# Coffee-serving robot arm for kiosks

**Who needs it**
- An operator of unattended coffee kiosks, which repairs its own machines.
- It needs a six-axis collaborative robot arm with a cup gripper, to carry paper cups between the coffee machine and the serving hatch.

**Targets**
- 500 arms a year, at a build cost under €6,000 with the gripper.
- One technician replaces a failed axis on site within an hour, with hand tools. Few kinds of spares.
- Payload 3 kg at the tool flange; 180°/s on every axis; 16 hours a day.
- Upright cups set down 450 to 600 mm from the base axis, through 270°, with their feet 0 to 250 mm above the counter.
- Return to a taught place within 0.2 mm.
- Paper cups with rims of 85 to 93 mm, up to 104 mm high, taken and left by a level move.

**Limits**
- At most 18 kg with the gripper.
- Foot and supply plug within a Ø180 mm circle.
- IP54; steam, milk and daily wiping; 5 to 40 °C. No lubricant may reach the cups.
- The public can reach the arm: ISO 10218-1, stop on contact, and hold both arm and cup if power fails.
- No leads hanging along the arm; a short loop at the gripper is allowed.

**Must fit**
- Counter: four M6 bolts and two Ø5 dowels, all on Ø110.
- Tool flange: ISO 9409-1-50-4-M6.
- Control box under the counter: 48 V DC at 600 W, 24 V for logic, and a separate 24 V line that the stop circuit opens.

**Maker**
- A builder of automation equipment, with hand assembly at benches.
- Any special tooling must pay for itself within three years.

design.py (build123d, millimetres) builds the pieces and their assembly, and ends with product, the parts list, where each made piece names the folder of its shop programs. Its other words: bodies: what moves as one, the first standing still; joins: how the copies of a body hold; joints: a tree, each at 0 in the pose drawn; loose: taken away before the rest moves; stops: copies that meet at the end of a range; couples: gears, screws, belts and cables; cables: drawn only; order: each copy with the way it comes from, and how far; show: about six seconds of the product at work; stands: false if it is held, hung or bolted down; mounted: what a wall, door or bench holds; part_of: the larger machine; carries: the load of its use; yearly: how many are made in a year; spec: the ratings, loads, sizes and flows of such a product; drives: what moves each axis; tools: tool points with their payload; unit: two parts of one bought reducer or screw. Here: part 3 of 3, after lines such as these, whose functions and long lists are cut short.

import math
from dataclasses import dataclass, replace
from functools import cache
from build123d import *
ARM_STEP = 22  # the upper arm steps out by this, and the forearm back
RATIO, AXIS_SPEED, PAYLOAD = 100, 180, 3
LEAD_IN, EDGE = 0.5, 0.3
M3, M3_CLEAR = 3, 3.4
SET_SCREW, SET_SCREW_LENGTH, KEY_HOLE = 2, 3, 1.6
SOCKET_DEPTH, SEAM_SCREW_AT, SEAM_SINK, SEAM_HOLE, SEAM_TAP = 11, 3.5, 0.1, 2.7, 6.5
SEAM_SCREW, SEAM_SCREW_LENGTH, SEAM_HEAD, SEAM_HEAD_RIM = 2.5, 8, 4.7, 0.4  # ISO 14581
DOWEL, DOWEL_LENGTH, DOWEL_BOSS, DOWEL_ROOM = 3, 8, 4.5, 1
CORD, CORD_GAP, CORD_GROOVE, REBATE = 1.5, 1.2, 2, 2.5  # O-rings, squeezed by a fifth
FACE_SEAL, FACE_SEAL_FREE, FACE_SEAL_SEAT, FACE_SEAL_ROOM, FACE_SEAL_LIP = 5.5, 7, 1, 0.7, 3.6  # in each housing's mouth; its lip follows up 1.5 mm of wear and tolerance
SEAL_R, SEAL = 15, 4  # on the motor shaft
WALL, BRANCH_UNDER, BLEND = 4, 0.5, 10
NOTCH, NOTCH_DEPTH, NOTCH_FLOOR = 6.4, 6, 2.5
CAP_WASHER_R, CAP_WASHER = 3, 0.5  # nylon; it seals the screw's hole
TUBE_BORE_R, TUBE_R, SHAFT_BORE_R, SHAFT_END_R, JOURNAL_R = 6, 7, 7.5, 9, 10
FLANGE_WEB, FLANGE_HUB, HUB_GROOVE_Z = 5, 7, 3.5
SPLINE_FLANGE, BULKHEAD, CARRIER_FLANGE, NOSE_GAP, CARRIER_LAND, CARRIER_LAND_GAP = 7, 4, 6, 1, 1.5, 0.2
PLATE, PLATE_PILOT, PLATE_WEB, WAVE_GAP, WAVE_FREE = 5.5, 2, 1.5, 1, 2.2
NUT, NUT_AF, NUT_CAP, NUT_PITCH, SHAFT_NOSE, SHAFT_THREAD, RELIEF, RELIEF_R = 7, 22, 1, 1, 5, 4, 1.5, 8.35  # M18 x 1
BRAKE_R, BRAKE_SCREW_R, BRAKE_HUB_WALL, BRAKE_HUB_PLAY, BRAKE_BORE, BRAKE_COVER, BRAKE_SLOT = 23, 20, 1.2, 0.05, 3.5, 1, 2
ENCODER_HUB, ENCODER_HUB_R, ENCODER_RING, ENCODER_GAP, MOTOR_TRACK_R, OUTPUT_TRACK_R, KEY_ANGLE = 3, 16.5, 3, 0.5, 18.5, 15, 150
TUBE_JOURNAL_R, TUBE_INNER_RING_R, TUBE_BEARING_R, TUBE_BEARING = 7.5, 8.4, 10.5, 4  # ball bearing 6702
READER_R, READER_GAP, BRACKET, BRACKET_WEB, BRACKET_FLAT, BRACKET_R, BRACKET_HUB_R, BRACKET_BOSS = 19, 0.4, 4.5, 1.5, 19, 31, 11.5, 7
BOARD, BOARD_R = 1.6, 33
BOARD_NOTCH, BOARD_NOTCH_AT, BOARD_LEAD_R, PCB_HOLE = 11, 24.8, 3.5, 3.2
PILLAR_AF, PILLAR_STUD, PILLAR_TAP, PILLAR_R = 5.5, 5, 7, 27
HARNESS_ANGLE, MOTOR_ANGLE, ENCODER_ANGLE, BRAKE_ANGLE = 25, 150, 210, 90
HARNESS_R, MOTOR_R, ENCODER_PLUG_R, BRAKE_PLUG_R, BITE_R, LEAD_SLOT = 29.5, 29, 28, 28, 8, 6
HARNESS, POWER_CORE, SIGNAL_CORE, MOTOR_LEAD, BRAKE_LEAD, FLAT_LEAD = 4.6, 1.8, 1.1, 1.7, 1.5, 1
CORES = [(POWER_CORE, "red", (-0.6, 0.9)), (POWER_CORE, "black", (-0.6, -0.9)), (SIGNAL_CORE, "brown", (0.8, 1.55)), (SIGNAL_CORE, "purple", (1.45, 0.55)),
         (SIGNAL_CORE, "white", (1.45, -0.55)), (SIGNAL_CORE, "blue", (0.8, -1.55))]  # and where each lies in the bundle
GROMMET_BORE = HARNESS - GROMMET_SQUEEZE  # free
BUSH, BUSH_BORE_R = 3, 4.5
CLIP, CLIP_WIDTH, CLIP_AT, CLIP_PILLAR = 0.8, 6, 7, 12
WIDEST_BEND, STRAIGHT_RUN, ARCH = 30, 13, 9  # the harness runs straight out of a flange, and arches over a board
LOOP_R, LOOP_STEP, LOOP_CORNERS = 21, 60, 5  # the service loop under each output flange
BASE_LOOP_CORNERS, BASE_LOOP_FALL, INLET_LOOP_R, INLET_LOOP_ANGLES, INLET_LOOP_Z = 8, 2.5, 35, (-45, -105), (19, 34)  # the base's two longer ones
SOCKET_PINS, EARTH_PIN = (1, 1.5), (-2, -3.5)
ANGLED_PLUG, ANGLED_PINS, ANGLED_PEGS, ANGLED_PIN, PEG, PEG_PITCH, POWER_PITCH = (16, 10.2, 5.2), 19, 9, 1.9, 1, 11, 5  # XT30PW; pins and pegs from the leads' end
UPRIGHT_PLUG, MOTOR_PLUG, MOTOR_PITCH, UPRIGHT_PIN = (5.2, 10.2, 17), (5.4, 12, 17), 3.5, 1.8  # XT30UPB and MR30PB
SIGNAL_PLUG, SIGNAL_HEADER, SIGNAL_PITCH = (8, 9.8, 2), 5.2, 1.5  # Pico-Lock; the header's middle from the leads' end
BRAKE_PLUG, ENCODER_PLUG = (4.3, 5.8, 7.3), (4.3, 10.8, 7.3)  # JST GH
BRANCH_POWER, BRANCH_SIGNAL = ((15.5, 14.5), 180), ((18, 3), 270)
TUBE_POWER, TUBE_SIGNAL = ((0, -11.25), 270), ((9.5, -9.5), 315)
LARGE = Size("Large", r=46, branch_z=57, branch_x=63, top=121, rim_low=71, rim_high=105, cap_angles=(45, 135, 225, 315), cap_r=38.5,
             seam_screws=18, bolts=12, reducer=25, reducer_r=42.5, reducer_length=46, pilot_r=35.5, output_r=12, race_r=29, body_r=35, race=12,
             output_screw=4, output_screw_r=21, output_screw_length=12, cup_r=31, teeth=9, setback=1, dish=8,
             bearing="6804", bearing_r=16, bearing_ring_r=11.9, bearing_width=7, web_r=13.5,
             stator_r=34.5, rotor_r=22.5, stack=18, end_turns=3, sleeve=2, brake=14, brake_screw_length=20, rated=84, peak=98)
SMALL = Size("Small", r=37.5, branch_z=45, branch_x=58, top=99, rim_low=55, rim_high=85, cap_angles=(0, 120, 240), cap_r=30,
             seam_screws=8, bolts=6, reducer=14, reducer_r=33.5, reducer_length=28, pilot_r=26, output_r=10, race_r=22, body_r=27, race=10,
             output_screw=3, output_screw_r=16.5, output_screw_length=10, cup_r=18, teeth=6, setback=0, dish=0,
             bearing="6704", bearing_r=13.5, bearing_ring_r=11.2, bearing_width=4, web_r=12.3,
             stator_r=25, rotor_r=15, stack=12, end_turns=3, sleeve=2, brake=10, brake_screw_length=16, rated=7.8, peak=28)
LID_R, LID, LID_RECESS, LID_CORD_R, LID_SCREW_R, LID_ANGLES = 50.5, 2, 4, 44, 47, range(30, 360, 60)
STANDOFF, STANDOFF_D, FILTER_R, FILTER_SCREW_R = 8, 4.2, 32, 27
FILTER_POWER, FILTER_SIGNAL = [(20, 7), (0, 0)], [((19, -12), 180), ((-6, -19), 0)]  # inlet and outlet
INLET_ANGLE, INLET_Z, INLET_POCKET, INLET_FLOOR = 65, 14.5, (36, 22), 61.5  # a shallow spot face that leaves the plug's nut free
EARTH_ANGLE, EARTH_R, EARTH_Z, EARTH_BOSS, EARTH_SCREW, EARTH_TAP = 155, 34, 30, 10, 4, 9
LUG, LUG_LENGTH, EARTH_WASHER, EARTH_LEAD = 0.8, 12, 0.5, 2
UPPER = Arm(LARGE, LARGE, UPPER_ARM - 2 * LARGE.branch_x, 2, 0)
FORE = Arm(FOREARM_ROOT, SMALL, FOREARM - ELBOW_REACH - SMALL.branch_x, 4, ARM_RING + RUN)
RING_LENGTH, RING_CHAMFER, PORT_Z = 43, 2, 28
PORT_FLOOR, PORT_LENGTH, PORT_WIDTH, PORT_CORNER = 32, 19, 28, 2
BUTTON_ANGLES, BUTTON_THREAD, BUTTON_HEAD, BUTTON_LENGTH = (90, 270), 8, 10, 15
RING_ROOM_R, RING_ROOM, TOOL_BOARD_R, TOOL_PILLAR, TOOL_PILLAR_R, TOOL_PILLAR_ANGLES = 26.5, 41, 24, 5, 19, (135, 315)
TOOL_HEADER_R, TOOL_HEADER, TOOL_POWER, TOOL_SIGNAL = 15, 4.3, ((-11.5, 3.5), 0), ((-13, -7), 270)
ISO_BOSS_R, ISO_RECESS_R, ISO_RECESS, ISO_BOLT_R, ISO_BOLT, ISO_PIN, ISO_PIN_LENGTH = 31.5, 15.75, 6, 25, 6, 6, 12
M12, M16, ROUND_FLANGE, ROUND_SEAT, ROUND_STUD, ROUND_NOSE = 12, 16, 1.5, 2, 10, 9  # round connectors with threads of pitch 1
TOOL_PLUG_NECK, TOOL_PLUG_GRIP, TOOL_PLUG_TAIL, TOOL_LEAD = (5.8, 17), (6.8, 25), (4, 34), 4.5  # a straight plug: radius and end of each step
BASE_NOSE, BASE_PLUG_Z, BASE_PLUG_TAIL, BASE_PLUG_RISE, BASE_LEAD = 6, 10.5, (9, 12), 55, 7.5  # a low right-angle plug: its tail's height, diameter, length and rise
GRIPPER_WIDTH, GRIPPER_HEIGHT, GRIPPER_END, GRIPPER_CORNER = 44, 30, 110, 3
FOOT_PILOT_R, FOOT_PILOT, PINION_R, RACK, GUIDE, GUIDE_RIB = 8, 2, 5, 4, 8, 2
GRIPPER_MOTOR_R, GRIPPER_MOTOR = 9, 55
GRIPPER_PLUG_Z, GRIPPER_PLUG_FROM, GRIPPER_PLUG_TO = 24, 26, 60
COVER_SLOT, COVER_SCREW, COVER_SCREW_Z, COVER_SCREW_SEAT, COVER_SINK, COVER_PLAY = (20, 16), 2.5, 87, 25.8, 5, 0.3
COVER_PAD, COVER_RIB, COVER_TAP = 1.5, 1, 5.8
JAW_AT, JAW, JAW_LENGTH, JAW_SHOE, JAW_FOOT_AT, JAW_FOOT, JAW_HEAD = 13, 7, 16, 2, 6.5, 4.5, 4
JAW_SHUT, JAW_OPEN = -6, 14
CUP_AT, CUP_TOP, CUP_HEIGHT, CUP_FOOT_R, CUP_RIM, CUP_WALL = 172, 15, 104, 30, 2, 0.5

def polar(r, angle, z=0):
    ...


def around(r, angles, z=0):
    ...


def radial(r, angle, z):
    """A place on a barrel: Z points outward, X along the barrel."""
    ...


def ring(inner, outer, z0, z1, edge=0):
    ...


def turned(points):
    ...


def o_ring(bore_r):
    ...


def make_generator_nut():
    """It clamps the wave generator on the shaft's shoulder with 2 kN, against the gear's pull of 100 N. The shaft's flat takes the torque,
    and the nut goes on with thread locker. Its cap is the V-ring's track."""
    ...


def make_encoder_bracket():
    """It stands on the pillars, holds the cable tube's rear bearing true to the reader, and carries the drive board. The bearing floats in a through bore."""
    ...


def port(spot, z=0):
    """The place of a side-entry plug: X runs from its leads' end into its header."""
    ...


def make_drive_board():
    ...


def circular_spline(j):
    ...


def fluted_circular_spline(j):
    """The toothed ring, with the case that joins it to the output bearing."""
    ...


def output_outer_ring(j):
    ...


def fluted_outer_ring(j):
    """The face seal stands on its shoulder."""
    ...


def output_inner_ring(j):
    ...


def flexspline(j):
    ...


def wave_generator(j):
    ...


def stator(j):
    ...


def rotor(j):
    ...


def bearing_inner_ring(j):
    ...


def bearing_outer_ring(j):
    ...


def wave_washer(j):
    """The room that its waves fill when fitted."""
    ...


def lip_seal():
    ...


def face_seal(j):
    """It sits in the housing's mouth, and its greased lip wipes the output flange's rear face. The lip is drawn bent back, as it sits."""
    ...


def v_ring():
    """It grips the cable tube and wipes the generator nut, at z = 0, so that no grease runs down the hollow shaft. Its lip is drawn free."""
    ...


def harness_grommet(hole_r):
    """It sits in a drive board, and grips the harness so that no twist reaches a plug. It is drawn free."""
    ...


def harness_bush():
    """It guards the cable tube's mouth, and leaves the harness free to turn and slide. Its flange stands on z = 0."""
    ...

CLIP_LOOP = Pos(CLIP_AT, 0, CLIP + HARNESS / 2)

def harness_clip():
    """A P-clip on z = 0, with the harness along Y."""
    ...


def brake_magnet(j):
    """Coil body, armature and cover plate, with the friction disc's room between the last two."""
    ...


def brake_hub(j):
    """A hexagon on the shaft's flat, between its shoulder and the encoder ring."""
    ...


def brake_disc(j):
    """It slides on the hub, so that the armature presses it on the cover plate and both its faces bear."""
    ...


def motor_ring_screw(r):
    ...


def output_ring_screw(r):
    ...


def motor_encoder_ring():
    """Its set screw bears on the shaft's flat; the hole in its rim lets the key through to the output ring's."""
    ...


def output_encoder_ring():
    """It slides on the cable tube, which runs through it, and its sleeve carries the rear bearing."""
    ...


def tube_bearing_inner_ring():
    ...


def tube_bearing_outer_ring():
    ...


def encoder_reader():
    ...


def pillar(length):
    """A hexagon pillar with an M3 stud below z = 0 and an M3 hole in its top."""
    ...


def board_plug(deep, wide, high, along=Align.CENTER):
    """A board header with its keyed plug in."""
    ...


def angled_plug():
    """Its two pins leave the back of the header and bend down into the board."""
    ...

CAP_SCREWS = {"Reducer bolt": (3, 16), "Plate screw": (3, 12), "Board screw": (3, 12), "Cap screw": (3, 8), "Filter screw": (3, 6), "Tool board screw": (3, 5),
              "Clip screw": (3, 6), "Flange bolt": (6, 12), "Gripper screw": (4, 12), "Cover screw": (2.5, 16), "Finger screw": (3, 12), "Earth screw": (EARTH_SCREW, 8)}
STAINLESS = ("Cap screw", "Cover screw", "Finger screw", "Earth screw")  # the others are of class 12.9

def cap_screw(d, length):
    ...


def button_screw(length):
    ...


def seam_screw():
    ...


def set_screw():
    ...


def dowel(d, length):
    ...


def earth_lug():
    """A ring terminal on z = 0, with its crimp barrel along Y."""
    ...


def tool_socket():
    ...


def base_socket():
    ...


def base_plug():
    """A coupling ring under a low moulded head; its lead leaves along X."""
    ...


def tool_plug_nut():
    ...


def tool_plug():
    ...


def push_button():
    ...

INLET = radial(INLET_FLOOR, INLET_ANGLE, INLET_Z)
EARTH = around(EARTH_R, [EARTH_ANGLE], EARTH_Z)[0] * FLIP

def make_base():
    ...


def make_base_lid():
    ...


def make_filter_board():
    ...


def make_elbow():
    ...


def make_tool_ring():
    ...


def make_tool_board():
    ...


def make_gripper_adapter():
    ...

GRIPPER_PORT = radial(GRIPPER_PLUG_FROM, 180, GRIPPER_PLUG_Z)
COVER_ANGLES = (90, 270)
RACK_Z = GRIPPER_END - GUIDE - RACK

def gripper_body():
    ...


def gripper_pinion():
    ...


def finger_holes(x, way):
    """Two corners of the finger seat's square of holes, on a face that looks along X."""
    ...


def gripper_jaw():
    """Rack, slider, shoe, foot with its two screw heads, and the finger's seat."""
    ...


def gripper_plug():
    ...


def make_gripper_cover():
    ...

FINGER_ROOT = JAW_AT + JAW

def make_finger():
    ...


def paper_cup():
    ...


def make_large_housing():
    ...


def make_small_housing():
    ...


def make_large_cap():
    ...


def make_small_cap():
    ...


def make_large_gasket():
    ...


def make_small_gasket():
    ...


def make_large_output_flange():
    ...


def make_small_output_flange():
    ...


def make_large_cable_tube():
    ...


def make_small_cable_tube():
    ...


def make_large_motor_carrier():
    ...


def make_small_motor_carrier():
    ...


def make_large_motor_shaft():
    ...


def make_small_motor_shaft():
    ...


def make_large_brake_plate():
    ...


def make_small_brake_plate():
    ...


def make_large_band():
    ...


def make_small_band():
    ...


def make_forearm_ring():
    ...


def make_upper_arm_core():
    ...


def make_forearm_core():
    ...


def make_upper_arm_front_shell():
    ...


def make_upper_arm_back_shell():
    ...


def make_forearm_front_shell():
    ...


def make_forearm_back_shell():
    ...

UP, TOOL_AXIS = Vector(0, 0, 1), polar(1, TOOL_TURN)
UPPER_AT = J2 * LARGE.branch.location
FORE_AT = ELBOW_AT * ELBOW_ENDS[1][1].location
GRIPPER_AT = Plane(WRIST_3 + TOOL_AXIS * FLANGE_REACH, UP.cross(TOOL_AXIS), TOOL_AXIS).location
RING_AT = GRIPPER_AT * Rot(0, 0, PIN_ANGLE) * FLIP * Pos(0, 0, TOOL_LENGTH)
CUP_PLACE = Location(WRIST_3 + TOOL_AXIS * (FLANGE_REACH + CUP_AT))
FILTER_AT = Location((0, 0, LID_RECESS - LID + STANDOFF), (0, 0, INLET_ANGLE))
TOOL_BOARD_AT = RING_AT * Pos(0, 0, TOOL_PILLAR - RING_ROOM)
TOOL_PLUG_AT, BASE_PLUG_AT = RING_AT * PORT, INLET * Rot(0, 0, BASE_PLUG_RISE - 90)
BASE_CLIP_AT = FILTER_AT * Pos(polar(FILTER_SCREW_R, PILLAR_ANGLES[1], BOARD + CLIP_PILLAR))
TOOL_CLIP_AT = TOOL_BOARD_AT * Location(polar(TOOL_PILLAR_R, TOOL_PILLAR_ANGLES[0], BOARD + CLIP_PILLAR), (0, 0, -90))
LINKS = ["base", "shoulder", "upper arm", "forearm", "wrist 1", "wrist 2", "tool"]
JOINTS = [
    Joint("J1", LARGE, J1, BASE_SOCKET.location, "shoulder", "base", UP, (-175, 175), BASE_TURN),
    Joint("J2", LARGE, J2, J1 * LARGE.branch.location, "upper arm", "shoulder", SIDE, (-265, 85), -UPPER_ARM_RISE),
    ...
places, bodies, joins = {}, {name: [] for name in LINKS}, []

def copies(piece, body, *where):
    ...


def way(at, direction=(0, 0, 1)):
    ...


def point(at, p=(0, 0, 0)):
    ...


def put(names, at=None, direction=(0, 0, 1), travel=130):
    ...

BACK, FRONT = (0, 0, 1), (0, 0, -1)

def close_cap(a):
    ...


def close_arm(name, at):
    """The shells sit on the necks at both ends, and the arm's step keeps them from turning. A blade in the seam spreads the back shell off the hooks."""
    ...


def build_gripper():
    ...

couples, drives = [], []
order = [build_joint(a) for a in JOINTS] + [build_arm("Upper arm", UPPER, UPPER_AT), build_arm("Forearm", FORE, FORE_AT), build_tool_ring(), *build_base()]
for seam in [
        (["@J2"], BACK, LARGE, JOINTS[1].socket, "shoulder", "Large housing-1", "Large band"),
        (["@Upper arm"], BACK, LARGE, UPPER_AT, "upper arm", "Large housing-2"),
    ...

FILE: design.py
order += close_arm("Upper arm", UPPER_AT) + close_arm("Forearm", FORE_AT) + [step for a in JOINTS for step in close_cap(a)] + build_gripper()
order += [put(copies("Base plug", "base", BASE_PLUG_AT), INLET, travel=30), put(copies("Paper cup", "cup", CUP_PLACE), CUP_PLACE)]


# Cables. Each length of harness is a finished, tested part: its plugs pass the cable tube one after the other, and the split grommets and bush go round it afterward.
# As a seam closes, its free end passes through the next branch and the notch beside the motor, and is plugged in on top of that board.
# It is laid untwisted at the middle of the range and gripped only at its two ends, 200 to 400 mm apart; it turns freely in the tube, and a service loop gives length.
# Were all 175 degrees taken as twist, the thickest core's skin would shear by 1.4 % at most, where a 10 mm cable that is rated for 180 degrees a metre shears by 1.6.

def corners(body, at, *spots):
    return [(body, point(at, p)) for p in spots]


def cable(d, colour, spots):
    return {"d": d, "finish": f"{colour} rubber", "through": spots}


def rounded(route):
    """Points and directions along straight runs; each corner is rounded as widely as its runs allow."""
    runs = [b - a for (_, a), (_, b) in zip(route, route[1:])]
    turns = [0, *[math.tan(math.radians(a.get_angle(b)) / 2) for a, b in zip(runs, runs[1:])], 0]
    radii = [min(WIDEST_BEND, run.length / (a + b + 1e-9)) for run, a, b in zip(runs, turns, turns[1:])]
    spots = [[*route[0], runs[0].normalized()]]
    for k, (body, p) in enumerate(route[1:], 1):
        reach = min(radii[k - 1:k + 1]) * turns[k]
        for side, run in zip((-1, 1), runs[k - 1:k + 1]):
            spot = p + run.normalized() * side * reach
            if (spot - spots[-1][1]).length > LEAD_IN:
                spots.append([body, spot, run.normalized()])
    return spots


def lead(d, colour, route):
    return cable(d, colour, rounded(route))


def in_bundle(k, middle):
    """One core beside the bundle's middle line."""
    (x, y), before, spots = CORES[k][2], middle[0][2], []
    across = Plane((0, 0, 0), z_dir=before).x_dir
    for body, p, along in middle:
        across -= (before + along) * (across.dot(along) / (1 + before.dot(along)))
        spots.append([body, p + across * x + along.cross(across) * y, along])
        before = along
    return spots


def backward(spots):
    return [[body, p, -along] for body, p, along in spots[::-1]]


def fan_out(spots, reach, tail):
    """A core leaves the bundle's end: straight on by `reach`, then round the corners of `tail` to its plug."""
    body, p, along = spots[-1]
    return spots + (rounded([(body, p), (body, p + along * reach), *tail])[1:] if tail else [])


def is_power(k):
    return CORES[k][0] == POWER_CORE


def terminal(k, power, signal, z, before=0):
    """Where a core enters its side-entry plug, or so far in front of that. A signal plug's poles 1 to 4 take brown (24 V), purple (SAFE), white (CAN high) and blue (CAN low)."""
    if is_power(k):
        return point(port(power, z), (-before, (k - 0.5) * POWER_PITCH, ANGLED_PLUG[2] / 2))
    return point(port(signal, z), (-before, (3.5 - k) * SIGNAL_PITCH, SIGNAL_PLUG[2] / 2))


# Each end of a length of harness is the bundle's way from its grip onward, and how a core gets from the grip to its plug

def into_side(body, at, k, power, signal, z, *befores):
    return corners(body, at, *[terminal(k, power, signal, z, before) for before in (*befores, 0)])


def on_drive_board(a, power, signal):
    def to_plug(k):
        reach, befores = (ARCH, []) if is_power(k) else (ARCH / 2, [3])
        return reach, into_side(a.housing, a.at, k, power, signal, a.size.board_z + BOARD, *befores)
    return to_plug


def through_tube(a):
    """From the grommet in the middle of the drive board, through the tube, and out of the output flange."""
    way_out = corners(a.output, a.at, (0, 0, -FLANGE_WEB), (0, 0, -STRAIGHT_RUN))
    return corners(a.housing, a.at, (0, 0, a.size.board_z)) + way_out, on_drive_board(a, TUBE_POWER, TUBE_SIGNAL)


def to_branch(a):
    """From the grommet in the drive board's edge, down past the brake plate and the motor's flange, into the branch."""
    j = a.size
    wide, under = j.sleeve_r + 3.5, j.plate_z - CARRIER_FLANGE
    route = [(HARNESS_R, j.board_z), (HARNESS_R, j.bracket_z), (wide, j.brake_z), (wide, under - 7)]
    return corners(a.housing, a.at, *[polar(r, HARNESS_ANGLE, z) for r, z in route]), on_drive_board(a, BRANCH_POWER, BRANCH_SIGNAL)


def along_arm(body, arm, at):
    beyond = SOCKET_DEPTH + WALL
    return corners(body, at, (0, 0, -beyond), (ARM_STEP, 0, arm.length + beyond))


def service_loop(a, start=0, count=LOOP_CORNERS, fall=0):
    """A turn of slack in the socket, under the output flange."""
    return corners(a.output, a.out, *[polar(LOOP_R, start + n * LOOP_STEP, -STRAIGHT_RUN - n * fall) for n in range(count)])


def through_clip(body, at):
    return corners(body, at * CLIP_LOOP, *[(0, y, 0) for y in (-CLIP_WIDTH / 2, CLIP_WIDTH / 2, STRAIGHT_RUN)])


def from_inlet():
    """From the back of the base's socket, out of its hole, and to and fro along the wall."""
    (low, high), (near, far) = INLET_LOOP_Z, INLET_LOOP_ANGLES
    loop = [polar(INLET_LOOP_R, angle, z) for angle, z in ((-5, low), (near, low), (far, low), (far, high))]
    return corners("base", INLET, (*SOCKET_PINS, -ROUND_STUD), (*SOCKET_PINS, INLET_LOOP_R - INLET_FLOOR)) + corners("base", FILTER_AT, *loop), lambda k: (0, [])


def on_filter_board(side, *over):
    """Into the inlet's plugs (0) or the outlet's (1); the power cores come from above."""
    def to_plug(k):
        if not is_power(k):
            return ARCH, into_side("base", FILTER_AT, k, None, FILTER_SIGNAL[side], BOARD, 7)
        end = Vector(*FILTER_POWER[side], BOARD + UPRIGHT_PLUG[2]) + Vector(0, (0.5 - k) * POWER_PITCH)
        return ARCH, corners("base", FILTER_AT, *[(x, y, INLET_LOOP_Z[1]) for x, y in (*over, (end.X, end.Y))], end)
    return to_plug


def at_filter_inlet():
    return corners("base", FILTER_AT, polar(FILTER_R - 2, INLET_LOOP_ANGLES[0] - 10, INLET_LOOP_Z[1])), on_filter_board(0)


def at_filter_outlet():
    return through_clip("base", BASE_CLIP_AT), on_filter_board(1, (-6, -16))


def at_tool_board():
    def to_plug(k):
        down, before = ([], 11) if is_power(k) else (corners("tool", TOOL_BOARD_AT, (-20, 1, ARCH)), 4)
        return 6, down + into_side("tool", TOOL_BOARD_AT, k, TOOL_POWER, TOOL_SIGNAL, BOARD, before)
    return through_clip("tool", TOOL_CLIP_AT), to_plug


def harness():
    """The cores of all eight lengths, from the base's socket to the tool board."""
    j1, j2, j3, j4, j5, j6 = JOINTS
    lengths = [
        (from_inlet(), [], at_filter_inlet()),
        (through_tube(j1), service_loop(j1, INLET_ANGLE + 25, BASE_LOOP_CORNERS, BASE_LOOP_FALL), at_filter_outlet()),
        (through_tube(j2), service_loop(j2, LOOP_STEP / 2), to_branch(j1)),
        (to_branch(j2), along_arm("upper arm", UPPER, UPPER_AT), to_branch(j3)),
        (through_tube(j3), along_arm("forearm", FORE, FORE_AT), to_branch(j4)),
        (through_tube(j4), service_loop(j4), to_branch(j5)),
        (through_tube(j5), service_loop(j5), to_branch(j6)),
        (through_tube(j6), service_loop(j6, 180), at_tool_board()),
    ]
    cores = []
    for (start, first_plug), between, (end, second_plug) in lengths:
        middle = rounded(start + between + end[::-1])
        for k, (d, colour, _) in enumerate(CORES):
            spots = backward(fan_out(backward(in_bundle(k, middle)), *first_plug(k)))
            cores.append(cable(d, colour, fan_out(spots, *second_plug(k))))
    return cores


def joint_leads(a):
    j = a.size
    coils, plug = j.stack_z + j.stack + j.end_turns, j.board_z - MOTOR_PLUG[2]
    magnet, track, dip = j.brake_z + 3, j.reader_z + BOARD / 2, j.board_z - ENCODER_PLUG[2] - 4.5
    reader, bend = ENCODER_ANGLE + 12, READER_R + 4
    routes = [
        (MOTOR_LEAD, "orange", [(r, MOTOR_ANGLE, z) for r, z in ((j.lead_r, coils), (j.lead_r, coils + 4), (MOTOR_R, plug - 4), (MOTOR_R, plug))]),
        (BRAKE_LEAD, "yellow", [(r, BRAKE_ANGLE, z) for r, z in ((BRAKE_R, magnet), (BRAKE_PLUG_R, magnet), (BRAKE_PLUG_R, j.board_z - BRAKE_PLUG[2]))]),
        (FLAT_LEAD, "grey", [(READER_R, reader, track), (bend, reader, track), (bend, reader, dip),
                             (ENCODER_PLUG_R, ENCODER_ANGLE, dip), (ENCODER_PLUG_R, ENCODER_ANGLE, j.board_z - ENCODER_PLUG[2])]),
    ]
    return [lead(d, colour, corners(a.housing, a.at, *[polar(*corner) for corner in route])) for d, colour, route in routes]


def leg(body, at, *spots):
    """Points with directions, given in a frame."""
    return [[body, point(at, p), way(at, d).normalized()] for p, d in spots]


def tool_lead(angle, r):
    """From the back of the socket or a button, in an arch, to its header on the tool board."""
    inward, mouth = polar(-1, angle), TOOL_PILLAR + BOARD + TOOL_HEADER - RING_ROOM
    return cable(FLAT_LEAD, "grey", leg("tool", RING_AT, (polar(r, angle, -PORT_Z), inward + UP * 0.8), (polar(TOOL_HEADER_R + 3.5, angle, mouth + 3.5), inward),
                                        (polar(TOOL_HEADER_R, angle, mouth), FRONT)))


lug_end = EARTH_LEAD / 2 + LUG + 0.1
earth_lead = lead(EARTH_LEAD, "green", corners("base", INLET, (*EARTH_PIN, -ROUND_STUD), (*EARTH_PIN, FILTER_R + 4 - INLET_FLOOR))
                  + corners("base", EARTH, (0, LUG_LENGTH + 6, lug_end), (0, LUG_LENGTH, lug_end)))
outside_leads = [
    cable(BASE_LEAD, "black", leg("base", BASE_PLUG_AT, ((BASE_PLUG_TAIL[1], 0, BASE_PLUG_Z), (1, 0, 0)))
          + leg("base", Location(), ((8, 96, 34), (-0.3, 1, -0.15)), ((-4, 136, BASE_LEAD / 2), (-0.2, 1, -1.2)))),
    cable(TOOL_LEAD, "black", leg("tool", TOOL_PLUG_AT, ((0, 0, TOOL_PLUG_TAIL[1]), BACK))
          + leg("tool", GRIPPER_AT, ((-71, 49, -24), (-0.7, -0.7, 0.1)), ((-87, 11, 6), (0, -0.7, 0.7)), ((-GRIPPER_PLUG_TO, 0, GRIPPER_PLUG_Z), (1, 0, 0)))),
]


if __name__ == "__main__":
    def each(piece, part):
        return [at * part for at in places[piece]]

    assembly = Compound(children=[
        *each("Base", make_base()),  # Base
        *each("Base lid", make_base_lid()),  # Base lid
        *each("Filter board", make_filter_board()),  # Filter board
        *each("Upper arm core", make_upper_arm_core()),  # Upper arm core
        *each("Upper arm front shell", make_upper_arm_front_shell()),  # Upper arm front shell
        *each("Upper arm back shell", make_upper_arm_back_shell()),  # Upper arm back shell
        *each("Elbow", make_elbow()),  # Elbow
        *each("Forearm ring", make_forearm_ring()),  # Forearm ring
        *each("Forearm core", make_forearm_core()),  # Forearm core
        *each("Forearm front shell", make_forearm_front_shell()),  # Forearm front shell
        *each("Forearm back shell", make_forearm_back_shell()),  # Forearm back shell
        *each("Large housing", make_large_housing()),  # Large housing
        *each("Large cap", make_large_cap()),  # Large cap
        *each("Large gasket", make_large_gasket()),  # Large gasket
        *each("Large band", make_large_band()),  # Large band
        *each("Large face seal", face_seal(LARGE)),  # Large face seal
        *each("Large carrier O-ring", o_ring(LARGE.rebate_r)),  # Large carrier O-ring
        *each("Large hub O-ring", o_ring(LARGE.hub_cord_r)),  # Large hub O-ring
        *each("Large output flange", make_large_output_flange()),  # Large output flange
        *each("Large cable tube", make_large_cable_tube()),  # Large cable tube
        *each("Large motor carrier", make_large_motor_carrier()),  # Large motor carrier
        *each("Large motor shaft", make_large_motor_shaft()),  # Large motor shaft
        *each("Large brake plate", make_large_brake_plate()),  # Large brake plate
        *each("Large circular spline", fluted_circular_spline(LARGE)),  # Large circular spline
        *each("Large output bearing outer ring", fluted_outer_ring(LARGE)),  # Large output bearing outer ring
        *each("Large output bearing inner ring", output_inner_ring(LARGE)),  # Large output bearing inner ring
        *each("Large flexspline", flexspline(LARGE)),  # Large flexspline
        *each("Large wave generator", wave_generator(LARGE)),  # Large wave generator
        *each("Large stator", stator(LARGE)),  # Large stator
        *each("Large rotor", rotor(LARGE)),  # Large rotor
        *each("Large bearing inner ring", bearing_inner_ring(LARGE)),  # Large bearing inner ring
        *each("Large bearing outer ring", bearing_outer_ring(LARGE)),  # Large bearing outer ring
        *each("Large wave washer", wave_washer(LARGE)),  # Large wave washer
        *each("Large brake", brake_magnet(LARGE)),  # Large brake
        *each("Large brake disc", brake_disc(LARGE)),  # Large brake disc
        *each("Large brake hub", brake_hub(LARGE)),  # Large brake hub
        *each("Large board pillar", pillar(LARGE.bracket_z - LARGE.brake_z)),  # Large board pillar
        *each("Large cap pillar", pillar(LARGE.seat_z - NOTCH_FLOOR - LARGE.brake_z)),  # Large cap pillar
        *each("Large brake screw", button_screw(LARGE.brake_screw_length)),  # Large brake screw
        *each("Large output screw", cap_screw(LARGE.output_screw, LARGE.output_screw_length)),  # Large output screw
        *each("Small housing", make_small_housing()),  # Small housing
        *each("Small cap", make_small_cap()),  # Small cap
        *each("Small gasket", make_small_gasket()),  # Small gasket
        *each("Small band", make_small_band()),  # Small band
        *each("Small face seal", face_seal(SMALL)),  # Small face seal
        *each("Small carrier O-ring", o_ring(SMALL.rebate_r)),  # Small carrier O-ring
        *each("Small hub O-ring", o_ring(SMALL.hub_cord_r)),  # Small hub O-ring
        *each("Small output flange", make_small_output_flange()),  # Small output flange
        *each("Small cable tube", make_small_cable_tube()),  # Small cable tube
        *each("Small motor carrier", make_small_motor_carrier()),  # Small motor carrier
        *each("Small motor shaft", make_small_motor_shaft()),  # Small motor shaft
        *each("Small brake plate", make_small_brake_plate()),  # Small brake plate
        *each("Small circular spline", circular_spline(SMALL)),  # Small circular spline
        *each("Small output bearing outer ring", output_outer_ring(SMALL)),  # Small output bearing outer ring
        *each("Small output bearing inner ring", output_inner_ring(SMALL)),  # Small output bearing inner ring
        *each("Small flexspline", flexspline(SMALL)),  # Small flexspline
        *each("Small wave generator", wave_generator(SMALL)),  # Small wave generator
        *each("Small stator", stator(SMALL)),  # Small stator
        *each("Small rotor", rotor(SMALL)),  # Small rotor
        *each("Small bearing inner ring", bearing_inner_ring(SMALL)),  # Small bearing inner ring
        *each("Small bearing outer ring", bearing_outer_ring(SMALL)),  # Small bearing outer ring
        *each("Small wave washer", wave_washer(SMALL)),  # Small wave washer
        *each("Small brake", brake_magnet(SMALL)),  # Small brake
        *each("Small brake disc", brake_disc(SMALL)),  # Small brake disc
        *each("Small brake hub", brake_hub(SMALL)),  # Small brake hub
        *each("Small board pillar", pillar(SMALL.bracket_z - SMALL.brake_z)),  # Small board pillar
        *each("Small cap pillar", pillar(SMALL.seat_z - NOTCH_FLOOR - SMALL.brake_z)),  # Small cap pillar
        *each("Small brake screw", button_screw(SMALL.brake_screw_length)),  # Small brake screw
        *each("Small output screw", cap_screw(SMALL.output_screw, SMALL.output_screw_length)),  # Small output screw
        *each("Drive board", make_drive_board()),  # Drive board
        *each("Tool ring", make_tool_ring()),  # Tool ring
        *each("Tool board", make_tool_board()),  # Tool board
        *each("Gripper adapter", make_gripper_adapter()),  # Gripper adapter
        *each("Gripper cover", make_gripper_cover()),  # Gripper cover
        *each("Finger", make_finger()),  # Finger
        *each("Tool band", make_small_band()),  # Tool band
        *each("Generator nut", make_generator_nut()),  # Generator nut
        *each("Lip seal", lip_seal()),  # Lip seal
        *each("V-ring", v_ring()),  # V-ring
        *each("Lid O-ring", o_ring(LID_CORD_R - CORD)),  # Lid O-ring
        *each("Motor encoder ring", motor_encoder_ring()),  # Motor encoder ring
        *each("Output encoder ring", output_encoder_ring()),  # Output encoder ring
        *each("Encoder reader", encoder_reader()),  # Encoder reader
        *each("Encoder bracket", make_encoder_bracket()),  # Encoder bracket
        *each("Tube bearing inner ring", tube_bearing_inner_ring()),  # Tube bearing inner ring
        *each("Tube bearing outer ring", tube_bearing_outer_ring()),  # Tube bearing outer ring
        *each("Set screw", set_screw()),  # Set screw
        *each("Harness grommet", harness_grommet(TUBE_BORE_R)),  # Harness grommet
        *each("Branch grommet", harness_grommet(BOARD_LEAD_R)),  # Branch grommet
        *each("Harness bush", harness_bush()),  # Harness bush
        *each("Harness clip", harness_clip()),  # Harness clip
        *each("Clip pillar", pillar(CLIP_PILLAR)),  # Clip pillar
        *each("Cap washer", turned(ring(M3 / 2, CAP_WASHER_R, 0, CAP_WASHER))),  # Cap washer
        *each("Earth lug", earth_lug()),  # Earth lug
        *each("Earth washer", turned(ring(EARTH_SCREW / 2 + 0.15, 4.5, 0, EARTH_WASHER))),  # Earth washer
        *each("Harness plug", board_plug(*UPRIGHT_PLUG)),  # Harness plug
        *each("Angled harness plug", angled_plug()),  # Angled harness plug
        *each("Signal plug", board_plug(*SIGNAL_PLUG, Align.MIN)),  # Signal plug
        *each("Motor plug", board_plug(*MOTOR_PLUG)),  # Motor plug
        *each("Brake plug", board_plug(*BRAKE_PLUG)),  # Brake plug
        *each("Encoder plug", board_plug(*ENCODER_PLUG)),  # Encoder plug
        *each("Base socket", base_socket()),  # Base socket
        *each("Tool socket", tool_socket()),  # Tool socket
        *each("Base plug", base_plug()),  # Base plug
        *each("Tool plug", tool_plug()),  # Tool plug
        *each("Tool plug nut", tool_plug_nut()),  # Tool plug nut
        *each("Gripper plug", gripper_plug()),  # Gripper plug
        *each("Teach button", push_button()),  # Teach button
        *each("Lit button", push_button()),  # Lit button
        *each("Gripper body", gripper_body()),  # Gripper body
        *each("Gripper motor", turned(ring(0, GRIPPER_MOTOR_R, 0, GRIPPER_MOTOR, LEAD_IN))),  # Gripper motor
        *each("Gripper pinion", gripper_pinion()),  # Gripper pinion
        *each("Gripper jaw", gripper_jaw()),  # Gripper jaw
        *each("Paper cup", paper_cup()),  # Paper cup
        *each("Tool pillar", pillar(TOOL_PILLAR)),  # Tool pillar
        *each("Standoff", turned(ring(M3 / 2, STANDOFF_D / 2, 0, STANDOFF))),  # Standoff
        *each("Seam screw", seam_screw()),  # Seam screw
        *each("Seam dowel", dowel(DOWEL, DOWEL_LENGTH)),  # Seam dowel
        *each("Flange pin", dowel(ISO_PIN, ISO_PIN_LENGTH)),  # Flange pin
        *each("Lid screw", button_screw(8)),  # Lid screw
        *each("Socket screw", button_screw(8)),  # Socket screw
        *each("Clip screw", cap_screw(*CAP_SCREWS["Clip screw"])),  # Clip screw
        *each("Reducer bolt", cap_screw(*CAP_SCREWS["Reducer bolt"])),  # Reducer bolt
        *each("Plate screw", cap_screw(*CAP_SCREWS["Plate screw"])),  # Plate screw
        *each("Board screw", cap_screw(*CAP_SCREWS["Board screw"])),  # Board screw
        *each("Cap screw", cap_screw(*CAP_SCREWS["Cap screw"])),  # Cap screw
        *each("Filter screw", cap_screw(*CAP_SCREWS["Filter screw"])),  # Filter screw
        *each("Tool board screw", cap_screw(*CAP_SCREWS["Tool board screw"])),  # Tool board screw
        *each("Flange bolt", cap_screw(*CAP_SCREWS["Flange bolt"])),  # Flange bolt
        *each("Gripper screw", cap_screw(*CAP_SCREWS["Gripper screw"])),  # Gripper screw
        *each("Cover screw", cap_screw(*CAP_SCREWS["Cover screw"])),  # Cover screw
        *each("Finger screw", cap_screw(*CAP_SCREWS["Finger screw"])),  # Finger screw
        *each("Earth screw", cap_screw(*CAP_SCREWS["Earth screw"])),  # Earth screw
    ])


def made(folder, material, finish, **more):
    return {"folder": folder, "material": material, "finish": finish, **more}


def bought(name, finish=None, grams=None, threads=(), **more):
    facts = {"bought": name, "finish": finish, "grams": grams, "threads": list(threads), **more}
    return {key: value for key, value in facts.items() if value}


def thread(male, d, pitch, at, start, end):
    return {"male": male, "d": d, "pitch": pitch, "from": point(at, (0, 0, start)), "to": point(at, (0, 0, end))}


def pillar_facts(length):
    here = Location()
    return bought(f"hexagon pillar M3 x {length:g}, male-female", "brass", round(0.16 * length + 0.2, 1),
                  [thread(True, M3, 0.5, here, 0, -PILLAR_STUD), thread(False, M3, 0.5, here, length, length - min(PILLAR_TAP, length - 0.5))], material="brass")


def thin_bearing(number, bore_r, r, width, grams):
    return [bought(f"ball bearing {number}-2Z, {2 * bore_r:g} x {2 * r:g} x {width}", "steel", share, material="bearing steel") for share in grams]

def joint_pieces(j, series, watts, brake_torque, grams, bearing_rings):
    n, f = j.name, j.name.lower()
    reducer = f"strain wave reducer size {j.reducer}, {RATIO}:1, with crossed roller bearing, {series}"  # flange and bores are ordered to suit
    motor = f"frameless servo motor {2 * j.stator_r:g} mm, 48 V {watts} W, 3000 rpm, 0.12 N m/A"
    brake = f"spring-applied brake {2 * BRAKE_R} x {j.brake} mm with floating disc and hub, 24 V 5 W, {brake_torque} N m"
    taps = [thread(False, j.output_screw, 0.7 if j.output_screw == 4 else 0.5, w, 0, j.race - 2) for w in around(j.output_screw_r, j.bolt_angles)]
    steel = {"material": "steel"}
    return {
        f"{n} housing": made(f"{f}_housing", "aluminium A356", WHITE),
        f"{n} cap": made(f"{f}_cap", "ABS", WHITE_PLASTIC),
        f"{n} gasket": made(f"{f}_gasket", "foam", "grey rubber"),  # closed-cell EPDM
        f"{n} band": made(f"{f}_band", "silicone", WHITE_PLASTIC),
        f"{n} face seal": bought(f"axial lip seal for a {2 * j.mouth_r:g} mm bore, free height {FACE_SEAL_FREE}, fitted {FACE_SEAL}, packed with food-grade grease", "black rubber", round(j.mouth_r / 7), material="rubber NBR"),
        f"{n} carrier O-ring": bought(f"ORING {2 * j.rebate_r:g}x{CORD}"),
        f"{n} hub O-ring": bought(f"ORING {2 * j.hub_cord_r:g}x{CORD}"),
        f"{n} output flange": made(f"{f}_output_flange", "aluminium 7075-T6", "aluminium"),
        f"{n} cable tube": made(f"{f}_cable_tube", "aluminium 6061-T6", "aluminium"),
        f"{n} motor carrier": made(f"{f}_motor_carrier", "aluminium 6061-T6", "aluminium"),
        f"{n} brake plate": made(f"{f}_brake_plate", "aluminium 6061-T6", "aluminium"),
        f"{n} motor shaft": made(f"{f}_motor_shaft", "alloy steel 42CrMo4", "nickel", threads=[thread(True, 2 * SHAFT_END_R, NUT_PITCH, HERE, j.shaft_z, j.relief_z)]),
        f"{n} circular spline": bought(reducer, "steel", grams[0], **steel),
        f"{n} output bearing outer ring": bought(reducer, "steel", grams[1], **steel),
        f"{n} output bearing inner ring": bought(reducer, "steel", grams[2], taps, **steel),
        f"{n} flexspline": bought(reducer, "blackened steel", grams[3], **steel),
        f"{n} wave generator": bought(reducer, "steel", grams[4], **steel),
        f"{n} stator": bought(motor, "copper", grams[5]),
        f"{n} rotor": bought(motor, "blackened steel", grams[6]),
        f"{n} brake": bought(brake, "blackened steel", grams[7], **steel),
        f"{n} brake disc": bought(brake, "brown plastic", grams[8]),
        f"{n} brake hub": bought(brake, "steel", grams[9], **steel),
        f"{n} bearing inner ring": bearing_rings[0],
        f"{n} bearing outer ring": bearing_rings[1],
        f"{n} wave washer": bought(f"wave spring washer for bearing {j.bearing}, free height {WAVE_FREE}, fitted {WAVE_GAP}", "steel", 0.5, material="spring steel"),
        f"{n} board pillar": pillar_facts(j.bracket_z - j.brake_z),
        f"{n} cap pillar": pillar_facts(j.seat_z - NOTCH_FLOOR - j.brake_z),
        f"{n} brake screw": bought(f"ISO7380 M3x{j.brake_screw_length:g}"),
        f"{n} output screw": bought(f"ISO4762 M{j.output_screw:g}x{j.output_screw_length:g}"),
    }


WHITE, WHITE_PLASTIC, HERE = "#f1f2f6 paint", "#f1f2f6 plastic", Location()
GRIPPER = f"electric gripper actuator, 24 V 20 W servo motor with holding brake, rack and pinion, 80 N, {2 * (JAW_OPEN - JAW_SHUT)} mm stroke"
TUBE_BEARING_RINGS = thin_bearing("6702", TUBE_JOURNAL_R, TUBE_BEARING_R, TUBE_BEARING, (1.3, 2))
WRIST_BEARING_RINGS = thin_bearing(SMALL.bearing, JOURNAL_R, SMALL.bearing_r, SMALL.bearing_width, (2.3, 3.4))
BASE_POLES = "M16 x 1, hybrid, 3 poles of 63 V 14 A, earth and 5 poles of 3 A"
TOOL_PLUG_NAME = "straight plug M12 x 1, 8 poles, with coupling nut"
SOCKET_NOSE = {d: [thread(True, d, 1, HERE, ROUND_SEAT, nose)] for d, nose in ((M12, ROUND_NOSE), (M16, BASE_NOSE))}
PLUG_NUT = {d: [thread(False, d, 1, HERE, *span)] for d, span in ((M12, (3, ROUND_NOSE)), (M16, (ROUND_SEAT + LEAD_IN, BASE_NOSE)))}
BUTTON_ENDS = [thread(True, BUTTON_THREAD, 0.75, HERE, 0, -10)]
JAW_WAY = way(GRIPPER_AT, (1, 0, 0))
PINION_TURN = 180 / (math.pi * PINION_R)

product = {
    "name": "Six-axis collaborative coffee arm with cup gripper",
    "yearly": 500,
    "part_of": "coffee kiosk",
    "pieces": {
        **joint_pieces(LARGE, "full-length high-torque cup, 87 N m rated and 204 at peak", 380, 1, (430, 265, 195, 70, 150, 300, 145, 120, 4, 10), [bought(f"BEARING {LARGE.bearing}")] * 2),
        **joint_pieces(SMALL, "7.8 N m rated and 28 at peak", 80, 0.3, (165, 57, 88, 22, 29, 124, 30, 80, 4, 7), WRIST_BEARING_RINGS),
        "Base": made("base", "aluminium A356", WHITE),
        "Base lid": made("base_lid", "aluminium 5052-H32", "aluminium"),
        "Upper arm core": made("upper_arm_core", "aluminium A356", "aluminium"),
        "Forearm core": made("forearm_core", "aluminium A356", "aluminium"),
        **{f"{arm} {side} shell": made(f"{arm} {side} shell".lower().replace(" ", "_"), "ABS", WHITE_PLASTIC) for arm in ("Upper arm", "Forearm") for side in ("front", "back")},
        "Forearm ring": made("forearm_ring", "silicone", WHITE_PLASTIC),
        "Encoder bracket": made("encoder_bracket", "aluminium 6061-T6", "aluminium"),
        "Elbow": made("elbow", "aluminium A356", WHITE),
        "Tool ring": made("tool_ring", "aluminium 6061-T6", "aluminium"),
        "Tool band": made("small_band", "silicone", "#3a3a40 plastic"),
        "Gripper adapter": made("gripper_adapter", "aluminium 6061-T6", "aluminium"),
        "Gripper cover": made("gripper_cover", "copolyester", WHITE_PLASTIC),
        "Finger": made("finger", "aluminium 7075-T6", "aluminium"),
        "Drive board": made("drive_board", "FR4", "green plastic"),
        "Filter board": made("filter_board", "FR4", "green plastic"),
        "Tool board": made("tool_board", "FR4", "green plastic"),
        "Encoder reader": bought("dual absolute magnetic encoder reader 3.3 V, 19 bit", "#1f4f8f plastic", 7),
        "Generator nut": made("generator_nut", "free-cutting steel 11SMnPb30", "blackened steel", threads=[thread(False, 2 * SHAFT_END_R, NUT_PITCH, HERE, NUT, NUT_CAP + RELIEF)]),
        "Lip seal": bought(f"shaft seal {2 * JOURNAL_R} x {2 * SEAL_R} x {SEAL}", "black rubber", 2, material="rubber NBR"),
        "V-ring": bought(f"V-ring seal V-{2 * TUBE_R}A", "black rubber", 0.4, material="rubber NBR"),
        "Lid O-ring": bought(f"ORING {2 * (LID_CORD_R - CORD):g}x{CORD}"),
        "Motor encoder ring": bought(f"magnetic encoder ring on hub, bore {2 * SHAFT_END_R}", "blackened steel", 21,
                                     [thread(False, SET_SCREW, 0.4, motor_ring_screw(SHAFT_END_R), ENCODER_HUB_R - SHAFT_END_R, 0)], material="steel"),
        "Output encoder ring": bought(f"magnetic encoder ring on hub, bore {2 * TUBE_R}", "blackened steel", 13,
                                      [thread(False, SET_SCREW, 0.4, output_ring_screw(TUBE_R), OUTPUT_TRACK_R - TUBE_R, 0)], material="steel"),
        "Tube bearing inner ring": TUBE_BEARING_RINGS[0],
        "Tube bearing outer ring": TUBE_BEARING_RINGS[1],
        "Set screw": bought(f"ISO4026 M{SET_SCREW}x{SET_SCREW_LENGTH}"),
        **{piece: bought(f"split rubber grommet for a {2 * r:g} mm hole, bore {GROMMET_BORE:g}", "black rubber", 0.3, material="rubber EPDM")
           for piece, r in (("Harness grommet", TUBE_BORE_R), ("Branch grommet", BOARD_LEAD_R))},
        "Harness bush": bought(f"split nylon bush for a {2 * TUBE_BORE_R} mm hole, bore {2 * BUSH_BORE_R:g}", "white plastic", 0.2, material="PA6"),
        "Harness clip": bought(f"nylon P-clip for a {HARNESS} mm bundle", "white plastic", 0.2, material="PA6"),
        "Clip pillar": pillar_facts(CLIP_PILLAR),
        "Cap washer": bought(f"nylon sealing washer {M3} x {2 * CAP_WASHER_R} x {CAP_WASHER}, captive on its screw", "white plastic", 0.02, material="PA6"),
        "Earth lug": bought("ring terminal M4 for 1.5 mm2", "zinc steel", 0.6, material="copper"),
        "Earth washer": bought(f"DIN137 M{EARTH_SCREW}"),
        "Harness plug": bought("XT30UPB upright header and plug, 2 poles, 15 A, 30 A peak", "yellow plastic", 1.9),
        "Angled harness plug": bought("XT30PW right-angle header and plug, 2 poles, 15 A, 30 A peak", "yellow plastic", 2.2),
        "Signal plug": bought("Pico-Lock side header and plug, 4 poles, 3 A", "black plastic", 0.3),
        "Motor plug": bought("MR30PB upright header and plug, 3 poles, 15 A", "yellow plastic", 2.6),
        "Brake plug": bought("JST GH upright header and plug, 2 poles", "white plastic", 0.2),
        "Encoder plug": bought("JST GH upright header and plug, 6 poles", "white plastic", 0.4),
        "Base socket": bought(f"panel socket {BASE_POLES}, with sealed two-hole flange", "nickel", 26, SOCKET_NOSE[M16]),
        "Tool socket": bought("panel socket M12 x 1, 8 poles, 30 V 2 A", "nickel", 12, [thread(True, M12, 1, HERE, 0, -ROUND_STUD), *SOCKET_NOSE[M12]]),
        "Base plug": bought(f"low moulded right-angle plug {BASE_POLES}", "black plastic", 10, PLUG_NUT[M16]),
        "Tool plug": bought(TOOL_PLUG_NAME, "black plastic", 6),
        "Tool plug nut": bought(TOOL_PLUG_NAME, "nickel", 3, PLUG_NUT[M12], material="brass"),
        "Gripper plug": bought("round metal plug GX12, 5 poles", "nickel", 12, [thread(False, M12, 1, HERE, 1, 6)]),
        "Teach button": bought("push button 8 mm", "aluminium", 3, BUTTON_ENDS),
        "Lit button": bought("push button 8 mm with green LED, 2 V 5 mA", "#9ff0c0 plastic", 3, BUTTON_ENDS),
        "Gripper body": bought(GRIPPER, "#222226 paint", 310, [thread(True, M12, 1, GRIPPER_PORT, 0, 6)]
                               + [thread(False, COVER_SCREW, 0.45, radial(GRIPPER_HEIGHT / 2, a, COVER_SCREW_Z), 0, -COVER_TAP) for a in COVER_ANGLES], material="aluminium"),
        "Gripper motor": bought(GRIPPER, "steel", 90),
        "Gripper pinion": bought(GRIPPER, "steel", 3, material="steel"),
        "Gripper jaw": bought(GRIPPER, "steel", 25, [thread(False, M3, 0.5, w, 0, -JAW) for hand in (1, -1) for w in finger_holes(FINGER_ROOT, hand)], material="steel"),
        "Paper cup": bought("paper cup 12 oz", "#dcae94 paint", 12, material="card", prop=True, inside="#f4f2f6 paint"),
        "Tool pillar": pillar_facts(TOOL_PILLAR),
        "Standoff": bought(f"STANDOFF M3x{STANDOFF}"),
        "Seam screw": bought(f"countersunk screw ISO 14581 M{SEAM_SCREW} x {SEAM_SCREW_LENGTH}, class 10.9, zinc flake", "zinc steel", 0.3,
                             [thread(True, SEAM_SCREW, 0.45, HERE, (SEAM_SCREW - SEAM_HEAD) / 2 - SEAM_HEAD_RIM, -SEAM_SCREW_LENGTH)], material="steel"),
        "Seam dowel": bought(f"ISO2338 {DOWEL}x{DOWEL_LENGTH}"),
        "Flange pin": bought(f"ISO2338 {ISO_PIN}x{ISO_PIN_LENGTH}"),
        **{piece: bought("ISO7380 M3x8", "stainless steel") for piece in ("Lid screw", "Socket screw")},
        **{piece: bought(f"ISO4762 M{d:g}x{length}", "stainless steel" if piece in STAINLESS else None) for piece, (d, length) in CAP_SCREWS.items()},
    },
    "bodies": bodies,
    "joins": joins,
    "joints": [
        *[{"name": a.name, "type": "hinge", "on": LINKS[k], "moves": LINKS[k + 1], "at": a.at.position, "axis": a.axis, "range": [limit - a.pose for limit in a.limits]}
          for k, a in enumerate(JOINTS)],
        *[{"name": a.rotor, "type": "hinge", "on": a.housing, "moves": a.rotor, "at": point(a.at, (0, 0, a.size.stack_z)), "axis": way(a.at)} for a in JOINTS],
        {"name": "grip", "type": "slide", "on": "tool", "moves": "far jaw", "at": point(GRIPPER_AT, (0, 0, GRIPPER_END)), "axis": JAW_WAY, "range": [JAW_SHUT, JAW_OPEN]},
        {"name": "near jaw", "type": "slide", "on": "tool", "moves": "near jaw", "at": point(GRIPPER_AT, (0, 0, GRIPPER_END)), "axis": -JAW_WAY, "range": [JAW_SHUT, JAW_OPEN]},
        {"name": "pinion", "type": "hinge", "on": "tool", "moves": "pinion", "at": point(GRIPPER_AT, (0, 0, RACK_Z)), "axis": TOOL_AXIS},
        {"name": "cup", "type": "slide", "on": "tool", "moves": "cup", "at": CUP_PLACE.position, "axis": UP, "range": [0, CUP_HEIGHT], "loose": True},
    ],
    "stops": [{"joint": joint, "at": end, "between": [jaw, "Gripper body-1"]} for joint, jaw in (("grip", "Gripper jaw-1"), ("near jaw", "Gripper jaw-2")) for end in (JAW_SHUT, JAW_OPEN)],
    "couples": couples + [
        {"follows": "pinion", "drive": "grip", "ratio": -PINION_TURN, "between": ["Gripper pinion-1", "Gripper jaw-1"], "unit": True},
        {"follows": "near jaw", "drive": "pinion", "ratio": -1 / PINION_TURN, "between": ["Gripper jaw-2", "Gripper pinion-1"], "unit": True},
    ],
    "drives": drives + [{"joint": "grip", "by": ["Gripper motor-1", "Gripper pinion-1"], "rated": 30, "peak": 80, "speed": 50, "brake": True}],
    "tools": [{"on": "Tool ring-1", "at": GRIPPER_AT.position, "payload_kg": PAYLOAD}],
    "carries": [{"on": ["Tool ring-1"], "newtons": 10 * PAYLOAD}],
    # Rails, all isolated from the mains, from the control box under the counter, whose lead is cut off at the counter
    # Each runs by base lead, base socket and filter board through the six drive boards to the tool board.
    #   48 V, 12.5 A (600 W; 25 A for 2 s, then the box's electronic breaker opens): the motor bridges only, on the red and black cores.
    #     The controller plans moves within this; J2 and J3 together at peak torque and full speed take 23 A.
    #     The box's brake resistor stays on the arm's side of its contactors and holds the rail under 54 V; all parts on it bear 100 V.
    #   SAFE, 24 V, 1.5 A (limited to 2.5 A), on the purple core: the brake coils, and 12 V for the gate drivers, behind a 0.5 A fuse on each board.
    #     The box's two-channel stop button opens SAFE and then 48 V. No motor can feed SAFE: the bridges block and the brakes close, whatever the firmware does.
    #     To free someone, a hold-to-run button on the box, with a battery terminal, gives SAFE and 24 V with 48 V off, and one brake at a time is opened.
    #   24 V, 1.8 A (limited to 2.5 A), on the brown core, beside the white and blue CAN pair; it stays on in a stop. Behind a 0.5 A fuse on each board a step-down
    #     converter makes 3.3 V, 0.6 A, for controller, clock, bus and encoder reader (0.15 A; 0.25 A from the rail in all).
    #     Behind a switch with a current limit on the tool board: tool socket, gripper lead, gripper with its own driver, whose brake keeps the cup if this rail fails too.
    #     It limits the port to 2 A, so a short leaves the rail standing; the tool board's controller sees the port's voltage fall, and switches it off.
    # The port has two inputs and two outputs that limit their own current and heat
    #   Earth: base lead, base socket, green lead, a screw of its own in the base.
    # At each joint
    #   motor (10 A rated, 11.7 A peak; wrists 0.9 and 3.3 A; 38 V at 3000 rpm): three half bridges, each with a shunt read both ways; orange flat lead of three 1 mm2 cores
    #   brake (24 V, 0.2 A): low-side switch of the drive board, yellow lead
    #   both encoders: the controller's SPI port, grey flat lead
    # Teach button and lit button: inputs and a 3.3 V lamp output of the tool board, grey leads
    "cables": harness() + [one for a in JOINTS for one in joint_leads(a)]
    + [earth_lead] + outside_leads + [tool_lead(0, PORT_FLOOR - ROUND_STUD)] + [tool_lead(a, SMALL.r - BUTTON_LENGTH) for a in BUTTON_ANGLES],
    "order": order,
    "show": [
        {"move": {"J2": -14, "J3": -4, "J4": 18}, "seconds": 0.8},
        {"move": {"J1": -80, "J5": -60}, "seconds": 1.2},
        {"move": {"J2": 2, "J3": -34, "J4": 32}, "seconds": 0.8},
        {"move": {"J6": 25}, "seconds": 0.6},
        {"move": {"J2": -20, "J3": 6, "J4": 14, "J6": 0}, "seconds": 0.8},
        {"move": {"J1": 100, "J5": -90}, "seconds": 1.6},
        {"move": {"J2": 10, "J3": -17, "J4": 7}, "seconds": 0.8},
        {"move": {"grip": JAW_OPEN}, "seconds": 0.4},
    ],
    "stands": False,
    "mounted": ["Base-1"],  # its four bolts and two dowels belong to the kiosk's counter and are left out
    "spec": {
        "grams": 15000 + 900,
        "ip": 54,
        "loads": [{"joint": "J2", "newton_metres": LARGE.peak}],
        "volts": 48,
        "watts": 600,
        "mates": [["Base-1", "PCD 110"], ["Tool ring-1", "PCD 50"]],
    },
}
